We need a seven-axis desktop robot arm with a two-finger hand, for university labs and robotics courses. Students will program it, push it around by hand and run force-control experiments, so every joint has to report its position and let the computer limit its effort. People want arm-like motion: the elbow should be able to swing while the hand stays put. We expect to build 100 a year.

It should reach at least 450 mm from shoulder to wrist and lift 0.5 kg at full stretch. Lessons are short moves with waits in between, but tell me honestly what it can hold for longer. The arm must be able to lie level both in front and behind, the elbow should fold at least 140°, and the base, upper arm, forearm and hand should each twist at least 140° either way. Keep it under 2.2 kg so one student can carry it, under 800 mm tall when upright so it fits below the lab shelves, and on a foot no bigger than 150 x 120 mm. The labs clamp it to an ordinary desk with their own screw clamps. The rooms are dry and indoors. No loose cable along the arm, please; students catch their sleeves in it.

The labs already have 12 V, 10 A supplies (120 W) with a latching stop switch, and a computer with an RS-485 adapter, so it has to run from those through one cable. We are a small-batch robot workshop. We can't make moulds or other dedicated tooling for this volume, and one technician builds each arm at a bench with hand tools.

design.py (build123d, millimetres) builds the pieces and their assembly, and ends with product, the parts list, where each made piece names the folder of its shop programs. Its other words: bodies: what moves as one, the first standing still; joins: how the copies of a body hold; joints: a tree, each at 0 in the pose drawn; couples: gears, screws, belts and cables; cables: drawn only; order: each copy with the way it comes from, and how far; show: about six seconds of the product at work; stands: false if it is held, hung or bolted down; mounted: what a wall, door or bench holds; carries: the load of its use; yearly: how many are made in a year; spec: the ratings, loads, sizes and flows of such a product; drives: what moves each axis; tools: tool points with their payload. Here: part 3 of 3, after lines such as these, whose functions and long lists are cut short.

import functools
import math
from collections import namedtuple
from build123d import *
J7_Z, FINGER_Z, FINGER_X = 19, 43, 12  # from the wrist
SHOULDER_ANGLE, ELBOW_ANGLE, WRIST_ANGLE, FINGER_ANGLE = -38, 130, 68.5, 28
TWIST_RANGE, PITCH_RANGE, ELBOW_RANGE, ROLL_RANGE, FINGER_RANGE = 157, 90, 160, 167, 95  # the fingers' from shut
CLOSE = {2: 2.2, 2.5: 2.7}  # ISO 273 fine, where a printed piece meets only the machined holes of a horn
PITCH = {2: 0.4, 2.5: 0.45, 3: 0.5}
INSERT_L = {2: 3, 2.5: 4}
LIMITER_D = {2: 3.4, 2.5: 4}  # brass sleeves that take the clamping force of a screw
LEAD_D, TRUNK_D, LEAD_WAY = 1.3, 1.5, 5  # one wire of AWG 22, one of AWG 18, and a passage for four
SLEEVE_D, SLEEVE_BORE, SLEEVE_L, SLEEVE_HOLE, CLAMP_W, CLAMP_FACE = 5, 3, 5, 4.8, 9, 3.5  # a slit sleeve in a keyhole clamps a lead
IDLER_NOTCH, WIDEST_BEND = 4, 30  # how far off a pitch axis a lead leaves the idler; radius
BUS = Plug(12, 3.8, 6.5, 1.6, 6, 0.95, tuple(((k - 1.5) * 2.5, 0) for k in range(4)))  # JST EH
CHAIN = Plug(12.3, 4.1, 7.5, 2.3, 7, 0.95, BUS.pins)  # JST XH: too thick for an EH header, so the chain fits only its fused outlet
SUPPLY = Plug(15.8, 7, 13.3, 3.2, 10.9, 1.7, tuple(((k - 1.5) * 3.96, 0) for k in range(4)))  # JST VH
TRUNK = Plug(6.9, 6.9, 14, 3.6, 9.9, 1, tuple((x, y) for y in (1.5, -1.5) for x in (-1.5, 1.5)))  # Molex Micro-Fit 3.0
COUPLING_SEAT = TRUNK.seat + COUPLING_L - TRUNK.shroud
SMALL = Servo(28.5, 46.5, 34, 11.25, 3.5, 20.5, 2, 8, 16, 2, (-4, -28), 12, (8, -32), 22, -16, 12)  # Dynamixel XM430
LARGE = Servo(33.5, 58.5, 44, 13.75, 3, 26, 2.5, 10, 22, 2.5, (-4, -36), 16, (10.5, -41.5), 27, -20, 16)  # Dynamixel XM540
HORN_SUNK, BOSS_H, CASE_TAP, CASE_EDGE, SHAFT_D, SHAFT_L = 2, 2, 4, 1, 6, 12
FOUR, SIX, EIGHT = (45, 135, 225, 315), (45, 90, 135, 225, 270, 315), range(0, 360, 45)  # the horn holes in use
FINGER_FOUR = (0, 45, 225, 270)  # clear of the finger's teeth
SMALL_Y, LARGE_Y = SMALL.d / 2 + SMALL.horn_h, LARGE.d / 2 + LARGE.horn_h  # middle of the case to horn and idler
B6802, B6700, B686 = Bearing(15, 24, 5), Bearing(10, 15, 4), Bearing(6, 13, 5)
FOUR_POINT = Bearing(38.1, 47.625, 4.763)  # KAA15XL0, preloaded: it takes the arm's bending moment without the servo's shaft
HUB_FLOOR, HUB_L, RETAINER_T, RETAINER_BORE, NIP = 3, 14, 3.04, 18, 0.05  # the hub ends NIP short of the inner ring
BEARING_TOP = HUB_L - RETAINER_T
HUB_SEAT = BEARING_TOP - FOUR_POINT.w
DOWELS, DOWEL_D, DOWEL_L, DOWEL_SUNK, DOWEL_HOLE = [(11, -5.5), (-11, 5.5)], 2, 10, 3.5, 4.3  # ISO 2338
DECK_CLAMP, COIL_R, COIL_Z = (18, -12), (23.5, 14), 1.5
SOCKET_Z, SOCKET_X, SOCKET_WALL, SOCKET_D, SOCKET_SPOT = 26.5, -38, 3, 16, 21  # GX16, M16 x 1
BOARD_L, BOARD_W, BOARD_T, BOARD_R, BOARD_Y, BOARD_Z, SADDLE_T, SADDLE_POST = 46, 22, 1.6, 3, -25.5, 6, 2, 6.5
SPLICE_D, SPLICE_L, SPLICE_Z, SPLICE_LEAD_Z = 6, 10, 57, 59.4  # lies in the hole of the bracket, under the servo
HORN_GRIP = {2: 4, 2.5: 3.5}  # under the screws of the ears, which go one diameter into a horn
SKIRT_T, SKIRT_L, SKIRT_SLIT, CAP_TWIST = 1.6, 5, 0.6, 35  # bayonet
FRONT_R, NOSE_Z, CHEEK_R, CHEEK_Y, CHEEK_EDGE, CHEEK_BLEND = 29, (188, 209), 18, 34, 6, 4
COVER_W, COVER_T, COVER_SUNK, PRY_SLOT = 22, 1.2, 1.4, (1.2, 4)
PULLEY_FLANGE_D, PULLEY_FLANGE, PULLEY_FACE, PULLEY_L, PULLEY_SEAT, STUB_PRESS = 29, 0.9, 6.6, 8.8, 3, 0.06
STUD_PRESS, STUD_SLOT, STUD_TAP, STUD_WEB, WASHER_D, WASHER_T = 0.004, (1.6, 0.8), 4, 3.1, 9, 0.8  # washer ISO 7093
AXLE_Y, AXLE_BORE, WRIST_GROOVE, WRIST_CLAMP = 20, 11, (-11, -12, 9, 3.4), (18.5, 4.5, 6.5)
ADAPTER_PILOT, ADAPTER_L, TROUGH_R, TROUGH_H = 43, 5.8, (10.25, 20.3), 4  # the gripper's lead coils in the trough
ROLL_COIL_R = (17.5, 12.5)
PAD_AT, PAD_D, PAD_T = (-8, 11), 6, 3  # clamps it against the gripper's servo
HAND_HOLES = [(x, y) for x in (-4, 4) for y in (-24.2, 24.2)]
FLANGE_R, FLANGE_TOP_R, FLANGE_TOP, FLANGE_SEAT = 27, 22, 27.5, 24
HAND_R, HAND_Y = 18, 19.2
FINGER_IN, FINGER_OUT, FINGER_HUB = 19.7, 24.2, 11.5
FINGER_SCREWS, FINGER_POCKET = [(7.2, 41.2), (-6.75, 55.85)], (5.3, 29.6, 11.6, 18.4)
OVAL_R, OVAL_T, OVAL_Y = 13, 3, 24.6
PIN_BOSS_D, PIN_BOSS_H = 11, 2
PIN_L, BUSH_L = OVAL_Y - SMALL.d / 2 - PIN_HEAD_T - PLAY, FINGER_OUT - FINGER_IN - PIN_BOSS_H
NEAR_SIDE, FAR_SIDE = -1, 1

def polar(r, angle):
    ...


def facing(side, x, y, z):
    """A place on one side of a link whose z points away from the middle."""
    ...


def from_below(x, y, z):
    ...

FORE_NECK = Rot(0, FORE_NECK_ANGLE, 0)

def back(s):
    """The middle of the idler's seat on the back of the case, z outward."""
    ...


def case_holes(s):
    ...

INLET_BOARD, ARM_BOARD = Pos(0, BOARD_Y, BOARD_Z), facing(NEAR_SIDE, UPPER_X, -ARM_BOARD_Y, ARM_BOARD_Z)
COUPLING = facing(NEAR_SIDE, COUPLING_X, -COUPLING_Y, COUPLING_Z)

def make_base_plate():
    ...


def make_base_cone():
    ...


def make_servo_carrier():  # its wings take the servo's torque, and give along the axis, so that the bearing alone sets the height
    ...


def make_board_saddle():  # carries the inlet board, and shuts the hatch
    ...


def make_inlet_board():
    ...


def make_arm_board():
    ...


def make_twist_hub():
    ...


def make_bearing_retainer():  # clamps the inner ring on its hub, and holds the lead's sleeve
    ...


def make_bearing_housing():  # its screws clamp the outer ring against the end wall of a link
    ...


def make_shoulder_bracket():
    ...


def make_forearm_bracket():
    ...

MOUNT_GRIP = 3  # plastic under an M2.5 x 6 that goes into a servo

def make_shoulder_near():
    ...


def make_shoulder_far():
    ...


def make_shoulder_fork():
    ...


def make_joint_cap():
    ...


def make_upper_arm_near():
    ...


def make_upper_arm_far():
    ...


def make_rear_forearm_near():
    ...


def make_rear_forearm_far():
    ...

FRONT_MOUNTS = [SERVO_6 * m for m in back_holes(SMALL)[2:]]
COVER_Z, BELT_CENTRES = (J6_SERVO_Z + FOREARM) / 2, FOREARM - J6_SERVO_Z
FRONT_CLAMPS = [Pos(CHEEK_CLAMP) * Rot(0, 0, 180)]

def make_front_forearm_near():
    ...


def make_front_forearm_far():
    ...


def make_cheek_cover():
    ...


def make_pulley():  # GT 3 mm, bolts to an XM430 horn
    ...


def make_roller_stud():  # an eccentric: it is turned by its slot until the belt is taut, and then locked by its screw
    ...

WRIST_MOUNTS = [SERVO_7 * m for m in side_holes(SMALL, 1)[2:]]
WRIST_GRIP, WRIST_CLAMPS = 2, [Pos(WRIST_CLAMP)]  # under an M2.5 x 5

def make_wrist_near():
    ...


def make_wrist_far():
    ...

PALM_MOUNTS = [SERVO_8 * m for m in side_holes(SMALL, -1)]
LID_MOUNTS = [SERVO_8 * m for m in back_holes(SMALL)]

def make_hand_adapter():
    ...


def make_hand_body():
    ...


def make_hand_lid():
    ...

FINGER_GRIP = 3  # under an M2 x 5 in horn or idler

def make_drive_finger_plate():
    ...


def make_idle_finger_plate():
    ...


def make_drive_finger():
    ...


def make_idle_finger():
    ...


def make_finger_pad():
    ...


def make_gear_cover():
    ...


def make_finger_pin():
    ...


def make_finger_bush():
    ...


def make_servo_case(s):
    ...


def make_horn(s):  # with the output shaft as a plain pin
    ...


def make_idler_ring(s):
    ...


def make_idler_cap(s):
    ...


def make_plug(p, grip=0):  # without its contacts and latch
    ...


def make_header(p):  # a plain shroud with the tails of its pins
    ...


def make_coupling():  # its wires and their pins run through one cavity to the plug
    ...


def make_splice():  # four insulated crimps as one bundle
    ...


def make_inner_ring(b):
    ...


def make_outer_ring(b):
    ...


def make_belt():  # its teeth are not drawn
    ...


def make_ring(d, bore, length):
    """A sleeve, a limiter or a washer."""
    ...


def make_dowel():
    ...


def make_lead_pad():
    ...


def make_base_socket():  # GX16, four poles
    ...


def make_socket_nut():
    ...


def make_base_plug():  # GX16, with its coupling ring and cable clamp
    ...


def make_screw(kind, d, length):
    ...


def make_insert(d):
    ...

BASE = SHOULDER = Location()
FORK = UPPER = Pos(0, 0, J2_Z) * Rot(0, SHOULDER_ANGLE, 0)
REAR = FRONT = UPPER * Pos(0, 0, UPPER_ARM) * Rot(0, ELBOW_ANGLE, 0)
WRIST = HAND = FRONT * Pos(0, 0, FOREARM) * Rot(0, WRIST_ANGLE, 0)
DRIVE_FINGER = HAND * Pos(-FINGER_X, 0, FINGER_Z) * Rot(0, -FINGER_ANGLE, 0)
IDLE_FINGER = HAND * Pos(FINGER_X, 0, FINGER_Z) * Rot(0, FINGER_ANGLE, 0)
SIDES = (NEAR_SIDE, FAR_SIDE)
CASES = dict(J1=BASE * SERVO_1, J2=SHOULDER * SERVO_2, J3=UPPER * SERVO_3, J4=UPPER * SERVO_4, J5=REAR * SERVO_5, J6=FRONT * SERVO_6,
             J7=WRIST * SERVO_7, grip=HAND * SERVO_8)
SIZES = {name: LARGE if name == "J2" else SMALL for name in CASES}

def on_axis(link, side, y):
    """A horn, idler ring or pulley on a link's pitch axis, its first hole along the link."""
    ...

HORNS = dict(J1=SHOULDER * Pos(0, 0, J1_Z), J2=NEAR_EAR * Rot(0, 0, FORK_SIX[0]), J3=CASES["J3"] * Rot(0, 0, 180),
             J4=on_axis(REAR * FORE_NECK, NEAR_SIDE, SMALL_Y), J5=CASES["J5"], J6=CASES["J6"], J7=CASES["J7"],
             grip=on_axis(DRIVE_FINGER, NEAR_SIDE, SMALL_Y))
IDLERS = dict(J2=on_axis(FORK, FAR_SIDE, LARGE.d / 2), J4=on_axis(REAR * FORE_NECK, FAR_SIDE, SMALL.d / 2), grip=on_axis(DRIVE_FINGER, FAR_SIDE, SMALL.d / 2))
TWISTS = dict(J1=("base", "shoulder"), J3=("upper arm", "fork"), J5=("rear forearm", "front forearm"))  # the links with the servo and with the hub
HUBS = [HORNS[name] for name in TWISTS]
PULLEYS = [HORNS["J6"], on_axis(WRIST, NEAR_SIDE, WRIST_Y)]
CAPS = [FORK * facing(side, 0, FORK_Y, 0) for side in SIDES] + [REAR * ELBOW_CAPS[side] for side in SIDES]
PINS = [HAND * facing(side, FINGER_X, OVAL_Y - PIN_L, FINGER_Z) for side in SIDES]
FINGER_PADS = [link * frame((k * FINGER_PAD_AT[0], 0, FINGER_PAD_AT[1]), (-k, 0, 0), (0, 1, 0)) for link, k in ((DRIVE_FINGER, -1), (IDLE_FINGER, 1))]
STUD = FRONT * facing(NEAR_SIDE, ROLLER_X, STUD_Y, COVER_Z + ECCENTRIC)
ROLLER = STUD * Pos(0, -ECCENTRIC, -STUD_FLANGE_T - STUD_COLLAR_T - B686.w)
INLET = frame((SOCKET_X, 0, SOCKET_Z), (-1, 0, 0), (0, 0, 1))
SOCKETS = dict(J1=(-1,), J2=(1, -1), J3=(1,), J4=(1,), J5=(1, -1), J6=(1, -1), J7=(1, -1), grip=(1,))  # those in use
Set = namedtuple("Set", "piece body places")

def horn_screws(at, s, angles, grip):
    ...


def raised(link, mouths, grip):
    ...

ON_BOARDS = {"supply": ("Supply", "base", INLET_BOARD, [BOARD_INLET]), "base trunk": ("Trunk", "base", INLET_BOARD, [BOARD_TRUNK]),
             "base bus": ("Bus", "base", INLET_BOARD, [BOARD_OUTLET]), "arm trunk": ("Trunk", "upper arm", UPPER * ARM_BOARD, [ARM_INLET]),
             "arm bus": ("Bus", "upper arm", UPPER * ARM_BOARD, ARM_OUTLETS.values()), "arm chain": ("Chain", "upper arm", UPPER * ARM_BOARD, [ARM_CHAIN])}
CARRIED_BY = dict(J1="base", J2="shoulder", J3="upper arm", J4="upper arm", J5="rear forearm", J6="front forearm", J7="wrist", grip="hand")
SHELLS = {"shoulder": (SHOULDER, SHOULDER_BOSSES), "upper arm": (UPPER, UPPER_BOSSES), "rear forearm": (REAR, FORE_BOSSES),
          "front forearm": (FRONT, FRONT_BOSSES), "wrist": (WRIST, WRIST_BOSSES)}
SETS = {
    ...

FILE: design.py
    "front mounts": Set("Screw M2.5x6", "front forearm", raised(FRONT, FRONT_MOUNTS, MOUNT_GRIP)),
    "front sleeve": Set("Cable sleeve", "front forearm", [FRONT * at for at in FRONT_CLAMPS]),
    "stud washer": Set("Washer M3", "front forearm", [STUD * Pos(0, 0, STUD_WEB)]),
    "stud screw": Set("Button screw M3x4", "front forearm", [STUD * Pos(0, 0, STUD_WEB + WASHER_T)]),
    "J6 horn": Set("Screw M2x5", "drive pulley", horn_screws(PULLEYS[0], SMALL, FOUR, PULLEY_SEAT)),
    "pulley inserts": Set("Insert M2", "wrist", horn_screws(PULLEYS[1], SMALL, FOUR, 0)),
    "pulley screws": Set("Screw M2x6", "wrist", horn_screws(PULLEYS[1], SMALL, FOUR, PULLEY_SEAT)),
    "wrist mounts": Set("Screw M2.5x5", "wrist", raised(WRIST, WRIST_MOUNTS, WRIST_GRIP)),
    "wrist sleeve": Set("Cable sleeve", "wrist", [WRIST * at for at in WRIST_CLAMPS]),
    "J7 horn": Set("Screw M2x8", "hand", horn_screws(HORNS["J7"], SMALL, SIX, ADAPTER_L)),
    "flange screws": Set("Screw M2x5", "hand", [HAND * Pos(x, y, FLANGE_SEAT) for x, y in HAND_HOLES]),
    "grip cap": Set("Button screw M2.5x5", "hand", [CASES["grip"] * back(SMALL)]),
    "palm screws": Set("Button screw M2.5x5", "hand", raised(HAND, PALM_MOUNTS, WRIST_GRIP)),
    "lid screws": Set("Countersunk screw M2.5x5", "hand", raised(HAND, LID_MOUNTS[2:], HAND_Y - SMALL.d / 2)),
    "near cover screw": Set("Pan screw M3x8", "hand", [PINS[0] * Pos(0, 0, PIN_L + OVAL_T)]),
    "far cover screw": Set("Pan screw M3x8", "hand", [PINS[1] * Pos(0, 0, PIN_L + OVAL_T)]),
    "grip horn": Set("Screw M2x5", "drive finger", horn_screws(HORNS["grip"], SMALL, [-a for a in FINGER_FOUR], FINGER_GRIP)),
    "grip idler": Set("Screw M2x5", "drive finger", horn_screws(IDLERS["grip"], SMALL, FINGER_FOUR, FINGER_GRIP + SMALL.horn_h)),
    "drive finger screws": Set("Finger screw", "drive finger", [DRIVE_FINGER * facing(NEAR_SIDE, -x, FINGER_OUT - 1.5, z) for x, z in FINGER_SCREWS]),
    "idle finger screws": Set("Finger screw", "idle finger", [IDLE_FINGER * facing(NEAR_SIDE, x, FINGER_OUT - 1.5, z) for x, z in FINGER_SCREWS]),
}
SCREWS = {**{f"Screw M{d}x{length}": ("ISO4762", d, length) for d, lengths in {2: (5, 6, 8), 2.5: (5, 6, 10, 12), 3: (14,)}.items() for length in lengths},
          "Button screw M2.5x5": ("ISO7380", 2.5, 5), "Button screw M2.5x8": ("ISO7380", 2.5, 8), "Button screw M3x4": ("ISO7380", 3, 4),
          "Countersunk screw M2.5x5": ("ISO10642", 2.5, 5), "Countersunk screw M2.5x8": ("ISO10642", 2.5, 8), "Pan screw M3x8": ("ISO7045", 3, 8),
          "Finger screw": ("TAPPING", 1.7, 8)}
INSERTS = {"Insert M2": 2, "Insert M2.5": 2.5}


def fasteners(piece, shape=None):
    shape = shape or (make_screw(*SCREWS[piece]) if piece in SCREWS else make_insert(INSERTS[piece]))
    return [at * shape for s in SETS.values() if s.piece == piece for at in s.places]


def copies(key):
    """The names of the fasteners of one set."""
    earlier = list(SETS.values())[:list(SETS).index(key)]
    first = 1 + sum(len(s.places) for s in earlier if s.piece == SETS[key].piece)
    return [f"{SETS[key].piece}-{first + k}" for k in range(len(SETS[key].places))]


if __name__ == "__main__":
    small_case, small_horn, hub, cap, pulley = make_servo_case(SMALL), make_horn(SMALL), make_twist_hub(), make_joint_cap(), make_pulley()
    small_ring, small_cap, cheek_cover, gear_cover = make_idler_ring(SMALL), make_idler_cap(SMALL), make_cheek_cover(), make_gear_cover()
    pin, bush, retainer, housing = make_finger_pin(), make_finger_bush(), make_bearing_retainer(), make_bearing_housing()
    assembly = Compound(children=[
        BASE * make_base_plate(),  # Base plate-1
        BASE * make_base_cone(),  # Base cone-1
        BASE * make_servo_carrier(),  # Servo carrier-1
        Pos(0, BOARD_Y, 0) * make_board_saddle(),  # Board saddle-1
        INLET_BOARD * make_inlet_board(),  # Inlet board-1
        INLET * make_base_socket(),  # Base socket-1
        INLET * Pos(0, 0, -SOCKET_WALL - 3) * make_socket_nut(),  # Socket nut-1
        INLET * make_base_plug(),  # Base plug-1
        *[at * Pos(0, 0, BEARING_TOP) * retainer for at in HUBS],  # Bearing retainer
        *[CASES[name] * housing for name in TWISTS],  # Bearing housing
        *[at * hub for at in HUBS],  # Twist hub
        *[at * Pos(0, 0, HUB_SEAT) * make_inner_ring(FOUR_POINT) for at in HUBS],  # Twist inner ring
        *[at * Pos(0, 0, HUB_SEAT) * make_outer_ring(FOUR_POINT) for at in HUBS],  # Twist outer ring
        HORNS["J1"] * Pos(0, 0, HUB_L) * make_shoulder_bracket(),  # Shoulder bracket-1
        SHOULDER * Pos(0, 0, SPLICE_Z) * make_splice(),  # Trunk splice-1
        SHOULDER * COUPLING * make_coupling(),  # Trunk coupling-1
        SHOULDER * make_shoulder_near(),  # Shoulder near-1
        SHOULDER * make_shoulder_far(),  # Shoulder far-1
        FORK * make_shoulder_fork(),  # Shoulder fork-1
        *[at * cap for at in CAPS],  # Joint cap
        UPPER * make_upper_arm_near(),  # Upper arm near-1
        UPPER * make_upper_arm_far(),  # Upper arm far-1
        UPPER * ARM_BOARD * make_arm_board(),  # Arm board-1
        REAR * make_rear_forearm_near(),  # Rear forearm near-1
        REAR * make_rear_forearm_far(),  # Rear forearm far-1
        HORNS["J5"] * Pos(0, 0, HUB_L) * make_forearm_bracket(),  # Forearm bracket-1
        FRONT * make_front_forearm_near(),  # Front forearm near-1
        FRONT * make_front_forearm_far(),  # Front forearm far-1
        *[FRONT * facing(side, 0, CHEEK_Y - COVER_SUNK, COVER_Z) * cheek_cover for side in SIDES],  # Cheek cover
        *[at * pulley for at in PULLEYS],  # Pulley
        FRONT * facing(NEAR_SIDE, 0, SMALL_Y + PULLEY_FLANGE + PULLEY_FACE / 2, COVER_Z) * make_belt(),  # Belt-1
        STUD * make_roller_stud(),  # Roller stud-1
        ROLLER * make_inner_ring(B686),  # Roller inner ring-1
        ROLLER * make_outer_ring(B686),  # Roller outer ring-1
        *[at * Pos(0, 0, PULLEY_L) * make_inner_ring(B6700) for at in PULLEYS],  # Pulley inner ring
        *[at * Pos(0, 0, PULLEY_L) * make_outer_ring(B6700) for at in PULLEYS],  # Pulley outer ring
        on_axis(WRIST, FAR_SIDE, AXLE_Y) * make_inner_ring(B6802),  # Wrist inner ring-1
        on_axis(WRIST, FAR_SIDE, AXLE_Y) * make_outer_ring(B6802),  # Wrist outer ring-1
        WRIST * make_wrist_near(),  # Wrist near-1
        WRIST * make_wrist_far(),  # Wrist far-1
        HORNS["J7"] * make_hand_adapter(),  # Hand adapter-1
        HORNS["J7"] * from_below(*PAD_AT, ADAPTER_L) * make_lead_pad(),  # Lead pad-1
        HAND * make_hand_body(),  # Hand body-1
        HAND * make_hand_lid(),  # Hand lid-1
        DRIVE_FINGER * make_drive_finger_plate(),  # Drive finger plate-1
        DRIVE_FINGER * make_drive_finger(),  # Drive finger-1
        IDLE_FINGER * make_idle_finger_plate(),  # Idle finger plate-1
        IDLE_FINGER * make_idle_finger(),  # Idle finger-1
        *[at * pin for at in PINS],  # Finger pin
        *[IDLE_FINGER * facing(side, 0, FINGER_IN + PIN_BOSS_H, 0) * bush for side in SIDES],  # Finger bush
        *[at * make_finger_pad() for at in FINGER_PADS],  # Finger pad
        *[HAND * facing(side, 0, OVAL_Y, FINGER_Z) * gear_cover for side in SIDES],  # Gear cover

        *[at * small_case for name, at in CASES.items() if SIZES[name] is SMALL],  # Small servo
        *[at * small_horn for name, at in HORNS.items() if SIZES[name] is SMALL],  # Small horn
        CASES["J2"] * make_servo_case(LARGE),  # Large servo-1
        HORNS["J2"] * make_horn(LARGE),  # Large horn-1
        IDLERS["J2"] * make_idler_ring(LARGE),  # Large idler ring-1
        CASES["J2"] * back(LARGE) * make_idler_cap(LARGE),  # Large idler cap-1
        *[IDLERS[name] * small_ring for name in ("J4", "grip")],  # Small idler ring
        *[CASES[name] * back(SMALL) * small_cap for name in ("J4", "grip")],  # Small idler cap
        *fasteners("Bus plug", make_plug(BUS)),  # Bus plug
        *fasteners("Chain plug", make_plug(CHAIN)),  # Chain plug
        *fasteners("Trunk plug", make_plug(TRUNK)),  # Trunk plug
        *fasteners("Supply plug", make_plug(SUPPLY)),  # Supply plug
        *fasteners("Bus header", make_header(BUS)),  # Bus header
        *fasteners("Chain header", make_header(CHAIN)),  # Chain header
        *fasteners("Trunk header", make_header(TRUNK)),  # Trunk header
        *fasteners("Supply header", make_header(SUPPLY)),  # Supply header
        *fasteners("Cable sleeve", make_ring(SLEEVE_D, SLEEVE_BORE, SLEEVE_L)),  # Cable sleeve
        *fasteners("Limiter M2", make_ring(LIMITER_D[2], CLOSE[2], HORN_GRIP[2])),  # Limiter M2
        *fasteners("Limiter M2.5", make_ring(LIMITER_D[2.5], CLOSE[2.5], HORN_GRIP[2.5])),  # Limiter M2.5
        *fasteners("Washer M3", make_ring(WASHER_D, 3.2, WASHER_T)),  # Washer M3
        *fasteners("Dowel", make_dowel()),  # Dowel
        *fasteners("Screw M2x5"),  # Screw M2x5
        *fasteners("Screw M2x6"),  # Screw M2x6
        *fasteners("Screw M2x8"),  # Screw M2x8
        *fasteners("Screw M2.5x5"),  # Screw M2.5x5
        *fasteners("Screw M2.5x6"),  # Screw M2.5x6
        *fasteners("Screw M2.5x10"),  # Screw M2.5x10
        *fasteners("Screw M2.5x12"),  # Screw M2.5x12
        *fasteners("Screw M3x14"),  # Screw M3x14
        *fasteners("Button screw M2.5x5"),  # Button screw M2.5x5
        *fasteners("Button screw M2.5x8"),  # Button screw M2.5x8
        *fasteners("Button screw M3x4"),  # Button screw M3x4
        *fasteners("Countersunk screw M2.5x5"),  # Countersunk screw M2.5x5
        *fasteners("Countersunk screw M2.5x8"),  # Countersunk screw M2.5x8
        *fasteners("Pan screw M3x8"),  # Pan screw M3x8
        *fasteners("Finger screw"),  # Finger screw
        *fasteners("Insert M2"),  # Insert M2
        *fasteners("Insert M2.5"),  # Insert M2.5
    ])

# ================================================================ the product
WHITE, RED = "white plastic", "#b81c14 plastic"
PRINTED = {"Base cone": RED, "Servo carrier": WHITE, "Shoulder near": WHITE, "Shoulder far": WHITE, "Shoulder fork": WHITE, "Joint cap": RED,
           "Upper arm near": WHITE, "Upper arm far": WHITE, "Rear forearm near": WHITE, "Rear forearm far": WHITE, "Front forearm near": WHITE,
           "Front forearm far": WHITE, "Cheek cover": WHITE, "Pulley": WHITE, "Wrist near": WHITE, "Wrist far": WHITE, "Hand body": RED,
           "Hand lid": RED, "Drive finger plate": RED, "Drive finger": RED, "Idle finger plate": RED, "Idle finger": RED, "Gear cover": RED,
           "Board saddle": WHITE}
XM430 = "Dynamixel XM430-W350-R bus servo actuator, 12 V 2.3 A, 353.5:1, with driver and absolute encoder"
XM540 = "Dynamixel XM540-W270-R bus servo actuator, 12 V 4.4 A, 272.5:1, with driver and absolute encoder"


def spot(at, x=0, y=0, z=0):
    return [round(v, 3) for v in (at * Pos(x, y, z)).position]


def way(at, x=0, y=0, z=1):
    return [round(v, 5) for v in (at * Pos(x, y, z)).position - at.position]


def tapped(mouths, d, depth):
    return [{"male": False, "d": d, "pitch": PITCH[d], "from": spot(m), "to": spot(m, z=-depth)} for m in mouths]


def made(name, material, finish):
    return {"folder": name.lower().replace(" ", "_"), "material": material, "finish": finish}


def bought(name, material, finish, grams, threads=()):
    return {"bought": name, "material": material, "finish": finish, "grams": grams, **({"threads": list(threads)} if threads else {})}


def servo_pieces(size, s, name, idler, grams):
    holes = lambda z: tapped(horn_screws(Location(), s, EIGHT, z), s.screw, s.horn_h + HORN_SUNK - 0.05)
    return {f"{size} servo": bought(name, "aluminium", "black paint", grams[0], tapped(case_holes(s), 2.5, CASE_TAP)),
            f"{size} horn": bought(name, "aluminium", "aluminium", grams[1], holes(0)),
            f"{size} idler ring": bought(idler, "aluminium", "aluminium", grams[2], holes(s.horn_h)),
            f"{size} idler cap": bought(idler, "acetal (POM)", "black plastic", 1)}


def bearing_pieces(use, name, grams):
    return {f"{use} {ring} ring": bought(name, "bearing steel 100Cr6", "steel", g) for ring, g in zip(("inner", "outer"), grams)}


def panel_thread(male, z0, z1):
    return {"male": male, "d": SOCKET_D, "pitch": 1, "from": [0, 0, z0], "to": [0, 0, z1]}


PIECES = {
    **{name: made(name, "PA12", finish) for name, finish in PRINTED.items()},
    "Base plate": made("Base plate", "aluminium 5052-H32", "black anodised"),
    **{name: made(name, "aluminium 5052-H32", "aluminium") for name in ("Bearing retainer", "Shoulder bracket", "Forearm bracket")},
    **{name: made(name, "aluminium 6061-T6", "aluminium") for name in ("Twist hub", "Bearing housing")},
    "Hand adapter": made("Hand adapter", "aluminium 6061-T6", "black anodised"),
    **{name: made(name, "stainless steel 303", "stainless steel") for name in ("Finger pin", "Roller stud")},
    "Finger bush": made("Finger bush", "acetal (POM)", "white plastic"),
    **{name: made(name, "FR4", "green plastic") for name in ("Inlet board", "Arm board")},
    **servo_pieces("Small", SMALL, XM430, "Robotis HN12-I101 idler bearing set", (78, 4, 2)),
    **servo_pieces("Large", LARGE, XM540, "Robotis HN13-I101 idler bearing set", (158, 7, 4)),
    **bearing_pieces("Twist", "thin-section four-point ball bearing KAA15XL0, preloaded, 38.1 x 47.625 x 4.763", (8, 10)),
    **bearing_pieces("Pulley", "ball bearing 6700-2Z, 10 x 15 x 4", (0.8, 1.1)),
    **{f"{use} {ring} ring": {"bought": f"BEARING {size}"} for use, size in (("Wrist", 6802), ("Roller", 686)) for ring in ("inner", "outer")},
    "Belt": bought("toothed belt 213-3MGT-6, glass cords", "rubber CR", "black rubber", 3),
    "Cable sleeve": bought("cable grommet sleeve, slit silicone tube 3 x 5", "silicone", "black rubber", 0.1),
    "Lead pad": {"bought": f"FOOT {PAD_D}x{PAD_T}"},
    "Finger pad": bought("chloroprene rubber strip 4 x 1.5, cut to 38", "rubber CR", "black rubber", 0.3),
    "Bus plug": bought("JST EHR-4 keyed plug of a bus lead, 3 A", "PA6", "white plastic", 0.4),
    "Bus header": bought("JST B4B-EH-A header, 3 A", "PA6", "white plastic", 0.3),
    "Chain plug": bought("JST XHP-4 keyed plug of the forearm's bus lead, 3 A", "PA6", "white plastic", 0.5),
    "Chain header": bought("JST B4B-XH-A header, 3 A", "PA6", "white plastic", 0.4),
    "Trunk plug": bought("Molex Micro-Fit 43025-0400 latching plug of the trunk, 8.5 A", "PA6", "black plastic", 1),
    "Trunk coupling": bought("Molex Micro-Fit 43020-0401 wire-to-wire connector, 8.5 A", "PA6", "black plastic", 1.1),
    "Trunk splice": bought("insulated crimp splice connector for each of the four cores, 15 A", "PA6", "black plastic", 1),
    "Trunk header": bought("Molex Micro-Fit 43045-0412 header, 8.5 A", "PA6", "black plastic", 0.9),
    "Supply plug": bought("JST VHR-4N latching plug, 10 A", "PA6", "white plastic", 1.6),
    "Supply header": bought("JST B4P-VH-B header, 10 A", "PA6", "white plastic", 1.1),
    **{f"Limiter M{d}": bought(f"knurled compression limiter for M{d}, {LIMITER_D[d]} x {HORN_GRIP[d]}", "brass C360", "brass", 0.2) for d in LIMITER_D},
    "Washer M3": bought("large washer ISO 7093 M3", "stainless steel 304", "stainless steel", 0.35),
    "Dowel": {"bought": f"ISO2338 {DOWEL_D}x{DOWEL_L}"},
    "Base socket": bought("GX16-4 panel socket, 4 poles", "zinc", "chrome", 8, [panel_thread(True, -7.5, 0), panel_thread(True, 1.5, 7.5)]),
    "Socket nut": bought("panel nut M16 x 1", "brass", "chrome", 2, [panel_thread(False, 0, 3)]),
    "Base plug": bought("GX16-4 cable plug, 4 poles", "zinc", "chrome", 16, [panel_thread(False, 2.5, 7.5)]),
    **{name: {"bought": f"{kind} {'' if kind == 'TAPPING' else 'M'}{d}x{length}", "finish": "stainless steel"} for name, (kind, d, length) in SCREWS.items()},
    **{name: {"bought": f"INSERT M{d}x{INSERT_L[d]}"} for name, d in INSERTS.items()},
}

SMALL_ONES = [name for name in CASES if SIZES[name] is SMALL]
CASE = {name: f"Small servo-{k}" for k, name in enumerate(SMALL_ONES, 1)} | {"J2": "Large servo-1"}
HORN = {name: f"Small horn-{k}" for k, name in enumerate(SMALL_ONES, 1)} | {"J2": "Large horn-1"}
IDLER = {"J2": ["Large idler ring-1", "Large idler cap-1"], "J4": ["Small idler ring-1", "Small idler cap-1"], "grip": ["Small idler ring-2", "Small idler cap-2"]}


def servo(name):
    return [CASE[name], *IDLER.get(name, [])[1:]]


def twist(k, name):
    return [HORN[name], f"Twist hub-{k}", f"Twist inner ring-{k}", f"Bearing retainer-{k}"]


BODIES = {
    "base": ["Base plate-1", "Base cone-1", "Servo carrier-1", "Inlet board-1", "Base socket-1", "Socket nut-1", "Base plug-1", "Bearing housing-1",
             "Board saddle-1", "Twist outer ring-1", *servo("J1")],
    "shoulder": [*twist(1, "J1"), "Shoulder bracket-1", "Shoulder near-1", "Shoulder far-1", "Trunk splice-1", "Trunk coupling-1", *servo("J2")],
    "fork": [HORN["J2"], IDLER["J2"][0], "Shoulder fork-1", "Joint cap-1", "Joint cap-2", *twist(2, "J3")],
    "upper arm": ["Upper arm near-1", "Upper arm far-1", "Twist outer ring-2", "Bearing housing-2", "Arm board-1", *servo("J3"), *servo("J4")],
    "rear forearm": [HORN["J4"], IDLER["J4"][0], "Rear forearm near-1", "Rear forearm far-1", "Joint cap-3", "Joint cap-4", "Twist outer ring-3",
                     "Bearing housing-3", *servo("J5")],
    "front forearm": [*twist(3, "J5"), "Forearm bracket-1", "Front forearm near-1", "Front forearm far-1", "Cheek cover-1", "Cheek cover-2", "Belt-1",
                      "Pulley outer ring-1", "Pulley outer ring-2", "Wrist outer ring-1", "Roller stud-1", "Roller inner ring-1", *servo("J6")],
    "belt roller": ["Roller outer ring-1"],
    "drive pulley": [HORN["J6"], "Pulley-1", "Pulley inner ring-1"],
    "wrist": ["Wrist near-1", "Wrist far-1", "Pulley-2", "Pulley inner ring-2", "Wrist inner ring-1", *servo("J7")],
    "hand": [HORN["J7"], "Hand adapter-1", "Hand body-1", "Hand lid-1", "Finger pin-1", "Finger pin-2", "Gear cover-1", "Gear cover-2",
             "Lead pad-1", *servo("grip")],
    "drive finger": [HORN["grip"], IDLER["grip"][0], "Drive finger plate-1", "Drive finger-1", "Finger pad-1"],
    "idle finger": ["Idle finger plate-1", "Idle finger-1", "Finger bush-1", "Finger bush-2", "Finger pad-2"],
}
for key, group in SETS.items():
    BODIES[group.body] += copies(key)

INSERTED = {**{f"{name} inserts": f"{name.capitalize()} near-1" for name in SHELLS}, "carrier inserts": "Servo carrier-1", "board inserts": "Board saddle-1",
            "arm board inserts": "Upper arm far-1", "pulley inserts": "Wrist near-1", "J2 limiters": "Shoulder fork-1", "J3 limiters": "Shoulder fork-1",
            "J4 limiters": "Rear forearm near-1"}
SLEEVED = {**{f"{name} hub sleeve": f"Bearing retainer-{k}" for k, name in enumerate(TWISTS, 1)}, "carrier sleeve": "Servo carrier-1",
           "upper sleeves": "Upper arm far-1", "rear sleeves": "Rear forearm far-1", "front sleeve": "Front forearm far-1", "wrist sleeve": "Wrist far-1"}
JOINS = [
    *([insert, host, "press"] for key, host in INSERTED.items() for insert in copies(key)),  # knurled, and melted in
    *([sleeve, host, "press"] for key, host in SLEEVED.items() for sleeve in copies(key)),
    # A plug is held by its contacts and its ribs or latch, and pulls out
    *([plug, CASE[name], "press"] for name in CASES for plug in copies(f"{name} plugs")),
    *([plug, header, "press"] for name in ON_BOARDS for plug, header in zip(copies(f"{name} plug"), copies(f"{name} header"))),
    [*copies("coupling plug"), "Trunk coupling-1", "press"], ["Trunk coupling-1", "Shoulder far-1", "press"],
    *([header, "Inlet board-1" if SETS[f"{name} header"].body == "base" else "Arm board-1", "solder"] for name in ON_BOARDS for header in copies(f"{name} header")),
    *([dowel, f"Twist hub-{k}", "press"] for k, name in enumerate(TWISTS, 1) for dowel in copies(f"{name} dowels")),
    ["Lead pad-1", "Hand adapter-1", "glue"],  # self-adhesive
    ["Finger pad-1", "Drive finger-1", "glue"], ["Finger pad-2", "Idle finger-1", "glue"],
    ["Roller inner ring-1", "Roller stud-1", "press"],
    *([f"Twist inner ring-{k}", f"Twist hub-{k}", "press"] for k in (1, 2, 3)),
    *([f"Pulley inner ring-{k}", f"Pulley-{k}", "press"] for k in (1, 2)),
    ["Wrist inner ring-1", "Wrist far-1", "press"],
    ["Finger pin-1", "Hand body-1", "press"], ["Finger pin-2", "Hand lid-1", "press"],
    ["Finger bush-1", "Idle finger plate-1", "press"], ["Finger bush-2", "Idle finger-1", "press"],
    # A cap is a bayonet whose lugs snap over a detent as it is turned
    *([f"Joint cap-{k}", ear, "snap"] for k, ear in enumerate(("Shoulder fork-1", "Shoulder fork-1", "Rear forearm near-1", "Rear forearm far-1"), 1)),
    ["Cheek cover-1", "Front forearm near-1", "snap"], ["Cheek cover-2", "Front forearm far-1", "snap"],
]


def hinge(name, on, moves, at, axis, span=None, drawn=0):
    return {"name": name, "type": "hinge", "on": on, "moves": moves, "at": spot(at), "axis": axis, **({"range": [v - drawn for v in span]} if span else {})}


PITCH_AXIS, TWIST, SWING = [0, 1, 0], (-TWIST_RANGE, TWIST_RANGE), (-PITCH_RANGE, PITCH_RANGE)
JOINTS = [
    hinge("J1", "base", "shoulder", CASES["J1"], way(BASE), TWIST),
    hinge("J2", "shoulder", "fork", FORK, PITCH_AXIS, SWING, SHOULDER_ANGLE),
    hinge("J3", "fork", "upper arm", CASES["J3"], way(UPPER), TWIST),
    hinge("J4", "upper arm", "rear forearm", REAR, PITCH_AXIS, (0, ELBOW_RANGE), ELBOW_ANGLE),
    hinge("J5", "rear forearm", "front forearm", CASES["J5"], way(FRONT), TWIST),
    hinge("J6", "front forearm", "wrist", WRIST, PITCH_AXIS, SWING, WRIST_ANGLE),
    hinge("J6 pulley", "front forearm", "drive pulley", CASES["J6"], PITCH_AXIS),
    hinge("belt roller", "front forearm", "belt roller", ROLLER, PITCH_AXIS),
    hinge("J7", "wrist", "hand", CASES["J7"], way(HAND), (-ROLL_RANGE, ROLL_RANGE)),
    hinge("grip", "hand", "drive finger", DRIVE_FINGER, [0, -1, 0], (0, FINGER_RANGE), FINGER_ANGLE),
    hinge("idle finger", "hand", "idle finger", IDLE_FINGER, [0, -1, 0]),
]

# Peak is the stall torque at 12 V, and speed the speed without load, which falls in step with the torque. Rated is what a servo bears without
# a pause, a fifth of stall. Shoulder and elbow exceed it when the arm reaches out, up to 65% and 78% of stall with the payload: such poses are
# brief duty, and the arm waits upright. A horn fits its hub or ear in any of eight positions; each servo's homing offset sets the joint's zero.
DRIVES = [{"joint": name, "by": [CASE[name], HORN[name]], "brake": False,
           **({"rated": 2.1, "peak": 10.6, "speed": 180} if SIZES[name] is LARGE else {"rated": 0.82, "peak": 4.1, "speed": 276})} for name in CASES]


# ---------------------------------------------------------------- order of assembly
def put(names, way_in=None, travel=40):
    step = {"put": [names] if isinstance(names, str) else names}
    return step | {"from": way_in, "travel": travel} if way_in else step


def fit(key, travel=30, side=1):
    return put(copies(key), way(SETS[key].places[0], z=side), travel)


def aside(name, steps, way_in=None, travel=80):
    """Builds a group beside the arm, and puts it in."""
    return [{"group": name, "steps": steps}, put(f"@{name}", way_in, travel)]


def servo_steps(name, plugs=True):
    idler = [put(IDLER[name], way(CASES[name], z=-1), 20), fit(f"{name} cap")] if name in IDLER else []
    return [put([CASE[name], HORN[name]]), *([fit(f"{name} plugs", 20)] if plugs else []), *idler]


def hub_steps(k, name):
    """The lead is passed through the hub's slot, and wound round its waist, as the hub goes on."""
    out = way(CASES[name])
    unit = [put(f"Bearing housing-{k}"), put([f"Twist inner ring-{k}", f"Twist outer ring-{k}"], out, 20), put(f"Twist hub-{k}", way(CASES[name], z=-1), 20),
            fit(f"{name} dowels", 15)]
    return [*aside(f"{name} hub", unit, out, 30), fit(f"{name} horn")]


def bearing_steps(k, name):
    """The floating housing centres itself on the servo as its screws are drawn up. At J3 and J5 the servo's own screws stay snug until then."""
    return [fit(f"{name} housing"), put(f"Bearing retainer-{k}", way(CASES[name]), 20), fit(f"{name} hub sleeve", 15)]


def board_steps(board, names, way_in):
    return aside(board, [put(f"{board}-1"), *(fit(f"{name} header", 15) for name in names)], way_in, 40)


def near_half(name, more=()):
    return [*aside(f"{name} near half", [put(f"{name.capitalize()} near-1"), fit(f"{name} inserts"), *more], FROM_NEAR), fit(f"{name} screws", 50)]


def cap_step(k):
    at = CAPS[k - 1]
    return put(f"Joint cap-{k}", way(at), 15) | {"turn": {"at": spot(at), "axis": way(at), "angle": CAP_TWIST}}


FROM_NEAR, FROM_FAR, FROM_ABOVE = [0, -1, 0], [0, 1, 0], [0, 0, 1]
BASE_PLUGS, ARM_PLUGS = ("supply", "base trunk", "base bus"), ("arm trunk", "arm bus", "arm chain")
ORDER = [
    put("Base plate-1"),
    *aside("carrier", [put("Servo carrier-1"), fit("carrier inserts"), fit("carrier sleeve", 8, -1), *aside("J1 servo", servo_steps("J1"), [0, 0, -1]),
                       fit("J1 left"), fit("J1 right")], FROM_ABOVE),
    fit("carrier screws"), *hub_steps(1, "J1"),
    {"group": "cone", "steps": [put("Base cone-1"), put("Base socket-1", way(INLET)), put("Socket nut-1", way(INLET, z=-1), 12)]},
    put("@cone") | {"path": [[0, 0, 14], [-3, 0, 0], [0, 0, 60]]},  # the socket's pins pass the bearing housing
    fit("cone screws", 60), *bearing_steps(1, "J1"),
    # The three leads of the base hang out of the hatch, and are plugged in there
    *aside("hatch", [put("Board saddle-1"), fit("board inserts"), *board_steps("Inlet board", BASE_PLUGS, FROM_ABOVE), fit("board screws"),
                     *(fit(f"{name} plug", 15) for name in BASE_PLUGS)], [0, 0, -1], 35),
    fit("hatch screws"),
    put("Shoulder bracket-1", FROM_ABOVE), fit("J1 hub", 60), put("Trunk splice-1", FROM_ABOVE),
    # The arm's trunk is passed through the J3 hub and the fork, and hangs from the fork with its coupling
    {"group": "upper arm", "steps": [
        put("Upper arm far-1"), fit("arm board inserts"), *board_steps("Arm board", ARM_PLUGS, FROM_NEAR), fit("arm board screws"),
        *(put(sleeve, way(UPPER), 8) for sleeve in copies("upper sleeves")),
        *aside("J3 unit", servo_steps("J3") + hub_steps(2, "J3"), FROM_NEAR), *aside("J4 servo", servo_steps("J4"), FROM_NEAR),
        fit("upper mounts"), fit("elbow mounts"), *(fit(f"{name} plug", 15) for name in ARM_PLUGS), *near_half("upper arm"), *bearing_steps(2, "J3"),
        *aside("fork", [put("Shoulder fork-1"), fit("J2 limiters"), fit("J3 limiters")], way(UPPER, z=-1), 40), fit("J3 hub", 80)]},
    # The coupling goes through the far half of the shoulder and the idler's ring, and the trunk is laid under the ring before that is fitted
    *aside("J2 servo", servo_steps("J2"), FROM_ABOVE), fit("J2 left"), fit("J2 right"),
    put("Shoulder far-1", FROM_FAR, 60), fit("shoulder mounts"), put("Trunk coupling-1", FROM_NEAR, 30), fit("coupling plug", 15), *near_half("shoulder"),
    put("@upper arm", way(UPPER), 80), fit("J2 horn"), fit("J2 idler"),
    # The forearm's lead goes through the far ear to J5 before that half comes on
    *aside("rear forearm", [put("Rear forearm far-1"), fit("rear sleeves", 8, -1), *aside("J5 unit", servo_steps("J5") + hub_steps(3, "J5"), FROM_NEAR),
                            fit("rear mounts")], FROM_FAR),
    *near_half("rear forearm", [fit("J4 limiters")]), fit("J4 horn"), fit("J4 idler"), *bearing_steps(3, "J5"),
    put("Forearm bracket-1", way(FRONT)), fit("J5 hub", 70),
    *aside("J6 servo", servo_steps("J6"), way(FRONT)), fit("J6 top"), fit("J6 bottom"),
    put("Front forearm far-1", FROM_FAR, 60), fit("front mounts"),
    # The wrist's lead goes through the cheek, the bearing and the axle to J7 before the wrist is shut
    *aside("wrist", [put("Wrist far-1"), fit("wrist sleeve", 8, -1), *aside("J7 servo", servo_steps("J7"), FROM_NEAR), fit("wrist mounts"),
                     *near_half("wrist", [fit("pulley inserts")]), put(["Wrist inner ring-1", "Wrist outer ring-1"], FROM_FAR)], FROM_NEAR),
    fit("front sleeve", 8),
    # The endless belt is looped over the two loose pulleys
    *aside("belt drive", [put(["Pulley-1", "Pulley-2"]), put("Belt-1") | {"in_place": "wound"}], FROM_NEAR),
    fit("J6 horn"), fit("pulley screws"),
    *(put([f"Pulley inner ring-{k}", f"Pulley outer ring-{k}"], FROM_NEAR) for k in (1, 2)),
    *near_half("front forearm", aside("roller", [put("Roller stud-1"), put(["Roller inner ring-1", "Roller outer ring-1"], FROM_FAR, 15)], FROM_FAR, 40)),
    fit("stud washer", 15), fit("stud screw", 15),
    # The gripper's lead goes through the adapter's slot and into the hand, and is plugged in before the lid is fitted
    put("Hand adapter-1", way(HAND)), fit("J7 horn"), put("Lead pad-1", way(HAND), 15),
    *aside("hand", [put("Hand body-1"), put("Finger pin-1", FROM_FAR, 60), *aside("grip servo", servo_steps("grip", plugs=False), FROM_FAR),
                    fit("palm screws")], way(HAND)),
    fit("flange screws", 50), fit("grip plugs", 20),
    *aside("lid", [put("Hand lid-1"), put("Finger pin-2", FROM_NEAR)], FROM_FAR), fit("lid screws"),
    put("Drive finger-1", FROM_FAR, 60), fit("grip idler"), put("Drive finger plate-1", FROM_NEAR), fit("grip horn"), fit("drive finger screws"),
    *aside("idle finger", [put("Idle finger-1"), put("Finger bush-2", FROM_NEAR, 15)], FROM_FAR),
    *aside("idle plate", [put("Idle finger plate-1"), put("Finger bush-1", FROM_FAR)], FROM_NEAR), fit("idle finger screws"),
    *(put(f"Finger pad-{k}", way(at), 15) for k, at in enumerate(FINGER_PADS, 1)),
    put("Gear cover-1", FROM_NEAR), fit("near cover screw"), put("Gear cover-2", FROM_FAR), fit("far cover screw"),
    put("Cheek cover-1", FROM_NEAR), put("Cheek cover-2", FROM_FAR), *(cap_step(k) for k in (1, 2, 3, 4)),
    put("Base plug-1", way(INLET)),
]

# ---------------------------------------------------------------- cables
# Supply: one rail of 12 V, 10 A from the outside power unit, through its latching stop switch, which cuts all drives, to the GX16 socket (7 A).
# The RS-485 pair from the computer's adapter runs beside it. Each servo holds its own driver and encoder, and takes ground, 12 V, D+ and D-.
#   Inlet board (7 A slow fuse in a holder, surge diode, bulk capacitor): J1 on an EH plug (3 A; it stalls at 2.3 A), and the trunk.
#   Trunk (AWG 18, Micro-Fit plugs, 8.5 A): J2 on both of its sockets (it stalls at 4.4 A, 2.2 A a plug), and the arm board.
#   Arm board: J3 and J4, each on an EH plug of its own, and behind a 2.5 A resettable fuse, on an XH plug (3 A), the chain J5 - J6 - J7 - grip.
# With the payload at arm's length J2 takes 2.9 A, J3 and J4 together 2.5 A at most, and the chain 1.2 A: 6.6 A. A servo reaches its stall torque
# while the others are less loaded; the computer shares out the 7 A by the servos' goal currents.
# There are no brakes, fans or other sensors: the arm sinks when the supply is cut.
# The leads are made up with their plugs beforehand. Each way passes a plug, or is open so that the wires are laid in. Wherever a lead flexes,
# sleeves, the cradle or the pad hold it at both sides. The order shows the plugs alone, and a lead is drawn as one of its wires
def run(body, at, *points):
    return [(body, (at * Pos(p)).position) for p in points]


def leave(key, k, reach):
    """Straight out of one plug of a set, to the first corner."""
    return run(SETS[key].body, SETS[key].places[k], (0, 0, 0), (0, 0, reach))


def clamped(key, k, before, after):
    """Straight through one sleeve of a set, from corner to corner."""
    return run(SETS[key].body, SETS[key].places[k], (0, 0, -before), (0, 0, 0), (0, 0, SLEEVE_L), (0, 0, SLEEVE_L + after))


def coil(fixed, turning, at, radii, z, start, end):
    """Slack that winds and unwinds like a clock's spring, between a corner at the angle start and one at end."""
    count = round(abs(end - start) / 45)
    step = (end - start) / count
    outer, inner = (r / math.cos(math.radians(step / 2)) for r in radii)  # the lead runs inside its corners
    corners = [(*polar(outer + (inner - outer) * k / count, start + step * k), z) for k in range(1, count)]
    return run(fixed, at, *corners[:-1]) + run(turning, at, corners[-1])


def twist_loop(name, key, sweep, before, after):
    """From the sleeve beside the servo, through sweep degrees about the hub, and up its slot to the sleeve in the retainer."""
    rise = COIL_Z - DECK_CLAMP[1] - SLEEVE_L
    return (clamped(key, 0, before, rise) + coil(*TWISTS[name], HORNS[name], COIL_R, COIL_Z, 90 - sweep, 90)
            + clamped(f"{name} hub sleeve", 0, HUB_L - SLEEVE_L - COIL_Z, after))


def through_idler(name, depth, out):
    """Along the channel in the back of the case, and out through the notch of the idler's cap."""
    s = SIZES[name]
    return run(CARRIED_BY[name], CASES[name] * back(s), (s.socket_x, 0, -depth), (-IDLER_NOTCH, 0, -depth), (-IDLER_NOTCH, 0, out))


def lead(d, corners):
    """A lead through these corners, each rounded by the largest arc that its legs have room for: more than three diameters in radius."""
    legs = [b - a for (_, a), (_, b) in zip(corners, corners[1:])]
    turns = [0, *(math.tan(math.radians(a.get_angle(b)) / 2) for a, b in zip(legs, legs[1:])), 0]
    room = [min(leg.length / (a + b + 1e-6), WIDEST_BEND) for leg, a, b in zip(legs, turns, turns[1:])]
    stations = [(*corners[0], legs[0].normalized())]
    for k, (body, corner) in enumerate(corners[1:-1]):
        a, b, r, turn = legs[k].normalized(), legs[k + 1].normalized(), min(room[k:k + 2]), turns[k + 1]
        middle = corner + (b - a).normalized() * r * (math.hypot(1, turn) - 1) if turn > 0.01 else corner
        stations += [(body, corner - a * r * turn, a), (body, middle, (a + b).normalized()), (body, corner + b * r * turn, b)]
    stations.append((*corners[-1], legs[-1].normalized()))
    kept = [now for now, last in zip(stations, [None, *stations]) if not last or (now[1] - last[1]).length > 0.05]
    return {"d": d, "finish": "black rubber", "through": [[body, list(at), list(along)] for body, at, along in kept]}


SPLICE_IN, SPLICE_OUT = (run("shoulder", SHOULDER, (0, k * SPLICE_L / 2, SPLICE_LEAD_Z)) for k in (1, -1))
DROP = [(0, -20, 58.5), (20.5, -14, 57.5), (21.5, -13, 91), (20, 10, 99.5), (18.5, 20, 92.5)]  # from the splice to the J2 socket at +x
PAD_WAY = [(PAD_AT[0] + k, PAD_AT[1] + k, FINGER_Z - (SMALL.w + LEAD_D) / 2) for k in (-2, 2)]
CABLES = [
    # Socket to inlet board, and inlet board to J1, each with a loop that lets the board down through the hatch
    lead(TRUNK_D, run("base", INLET, (0, 0, -11), (0, 0, -18.5)) + run("base", BASE, (-18.5, -16, 31), (25, -14, 33), (20, -30, 33), (-4, -31, 33))
         + leave("supply plug", 0, 8)[::-1]),
    lead(LEAD_D, leave("base bus plug", 0, 9) + run("base", BASE, (-12, -33, 26), (-29, -22, 24), (-30, -10, 13), (-35.5, 18, 16.5), (-25, 24, 14))
         + leave("J1 plugs", 0, 8.5)[::-1]),
    # Trunk through J1 to the splice, and from there to the coupling and to each socket of J2
    lead(TRUNK_D, leave("base trunk plug", 0, 10) + run("base", BASE, (31, -19.5, 25.5), (36.5, 6, 30), (32, 14, 15))
         + twist_loop("J1", "carrier sleeve", -1030, 13, 4.7) + SPLICE_IN),
    lead(TRUNK_D, SPLICE_OUT + run("shoulder", SHOULDER, (0, -17, 59), (19, -17, 57.5), (19, -16, 89), (22, -20.5, 102)) + leave("coupling plug", 0, 6.5)[::-1]),
    *(lead(LEAD_D, SPLICE_OUT + run("shoulder", SHOULDER, *((-side * x, y, z) for x, y, z in DROP)) + leave("J2 plugs", k, 9)[::-1])
      for k, side in enumerate(SOCKETS["J2"])),
    # Trunk from the coupling through J2, with a loop under the cap, and through J3 to the arm board
    lead(TRUNK_D, run("shoulder", SHOULDER * COUPLING, (0, 0, COUPLING_SEAT), (0, 0, 0), (0, 0, -10)) + run("shoulder", SHOULDER, (22.5, 16.5, 92), (9, 17.5, 85.5))
         + through_idler("J2", 4.5, 9)
         + run("fork", FORK, (9.5, 32.5, -8), (15.5, 30.5, 1), (11, 32, 11), (0.5, 31, 12), (-1, 26.5, 18.5), (0, 25.5, 29))
         + twist_loop("J3", "upper sleeves", 1120, 8.5, 14)[::-1]
         + run("upper arm", UPPER, (-17, 17, 102), (-22, -12.5, 122)) + leave("arm trunk plug", 0, 9)[::-1]),
    # Arm board to J3 and to J4
    lead(LEAD_D, leave("arm bus plug", 0, 12) + run("upper arm", UPPER, (-36, -10, 116)) + leave("J3 plugs", 0, 14)[::-1]),
    lead(LEAD_D, leave("arm bus plug", 1, 10) + run("upper arm", UPPER, (-40, 0, 205))
         + run("upper arm", CASES["J4"], (-35.5, 18.5, -15), (-20, 21.5, -19), (-24, 18, -32.5)) + leave("J4 plugs", 0, 7)[::-1]),
    # Arm board through J4, with a loop under the cap, to J5
    lead(LEAD_D, leave("arm chain plug", 0, 16.5) + clamped("upper sleeves", 1, 6.5, 8)
         + run("upper arm", CASES["J4"], (-40, -17, -19.5), (-20, -18, -19), (-18, -16, -34.5)) + through_idler("J4", 5, 6)
         + run("rear forearm", REAR * FORE_NECK, (-3, 29, -14.5), (19.5, 24.5, -9.5), (1.5, 27, 4), (0, 22.5, 14), (0, 21, 29.5))
         + clamped("rear sleeves", 1, 15, 7) + leave("J5 plugs", 1, 12.5)[::-1]),
    # J5 to J6
    lead(LEAD_D, leave("J5 plugs", 0, 14.5) + run("rear forearm", REAR, (-31.5, 20, 81), (-21, 20, 95.5)) + twist_loop("J5", "rear sleeves", -1120, 8.5, 7.5)
         + run("front forearm", FRONT, (0, 21, 150), (2, 20.5, 168)) + leave("J6 plugs", 1, 9)[::-1]),
    # J6 along the far cheek, where the lead is free to twist, and through the axle to J7
    lead(LEAD_D, leave("J6 plugs", 0, 9.5) + run("front forearm", FRONT, (-1.5, 21, 184.5)) + clamped("front sleeve", 0, 11.5, 8.5)
         + run("front forearm", FRONT, (2.5, 30.5, 236), (2, 30.5, 248.5)) + run("wrist", WRIST, (1, 15.5, 0), (-9.5, 16.5, -16)) + leave("J7 plugs", 0, 4.5)[::-1]),
    # J7 through the coil in the adapter, and over the pad, to the gripper
    lead(LEAD_D, leave("J7 plugs", 1, 14) + run("wrist", WRIST, (12, -6, -25.5), (19.5, 4, -14.5)) + clamped("wrist sleeve", 0, 8.5, 8.5)
         + coil("wrist", "hand", CASES["J7"], ROLL_COIL_R, 1, 15, -870)
         + run("hand", HAND, (-12.5, -7, 19.5), (-12, 1, 27), *PAD_WAY, (-1.5, 15, 27)) + leave("grip plugs", 0, 5)[::-1]),
]

product = {
    "name": "Seven-axis desktop arm",
    "yearly": 100,
    "pieces": PIECES,
    "bodies": BODIES,
    "joins": JOINS,
    "joints": JOINTS,
    "couples": [{"follows": "J6 pulley", "drive": "J6", "between": ["Pulley-1", "Pulley-2"], "belt": "Belt-1"},
                {"follows": "belt roller", "drive": "J6", "between": ["Roller outer ring-1", "Pulley-2"], "belt": "Belt-1", "crossed": True},
                # The far cheeks mesh in the same way
                {"follows": "idle finger", "drive": "grip", "ratio": -1, "between": ["Idle finger plate-1", "Drive finger plate-1"]}],
    "drives": DRIVES,
    "tools": [{"on": "Hand body-1", "at": spot(HAND, z=FINGER_Z + 50), "payload_kg": 0.5}],
    "cables": CABLES,
    "order": ORDER,
    "show": [
        {"move": {"J1": -40, "J2": 62, "J3": 0, "J4": -28, "J5": 0, "J6": -14, "J7": 0, "grip": 25}, "seconds": 1.4},
        {"move": {"J2": 70, "J4": -26, "J6": -24, "J7": 60}, "seconds": 0.7},
        {"move": {"grip": -24}, "seconds": 0.5},
        {"move": {"J1": 10, "J2": 30, "J3": 45, "J4": -60, "J5": -70, "J6": -50, "J7": 0}, "seconds": 1.3},
        {"move": {"J1": 60, "J2": 68, "J3": 0, "J4": -26, "J5": 0, "J6": -22, "J7": -110}, "seconds": 1.3},
        {"move": {"grip": 30}, "seconds": 0.4},
        {"move": {"J1": 0, "J2": 0, "J4": 0, "J6": 0, "J7": 0, "grip": 0}, "seconds": 1.3},
    ],
    "stands": False,
    "mounted": ["Base plate-1"],  # clamped to the desk
    "carries": [{"on": ["Drive finger-1", "Idle finger-1"], "newtons": 5}],
    "spec": {"grams": 1800, "volts": 12, "watts": 120},
}
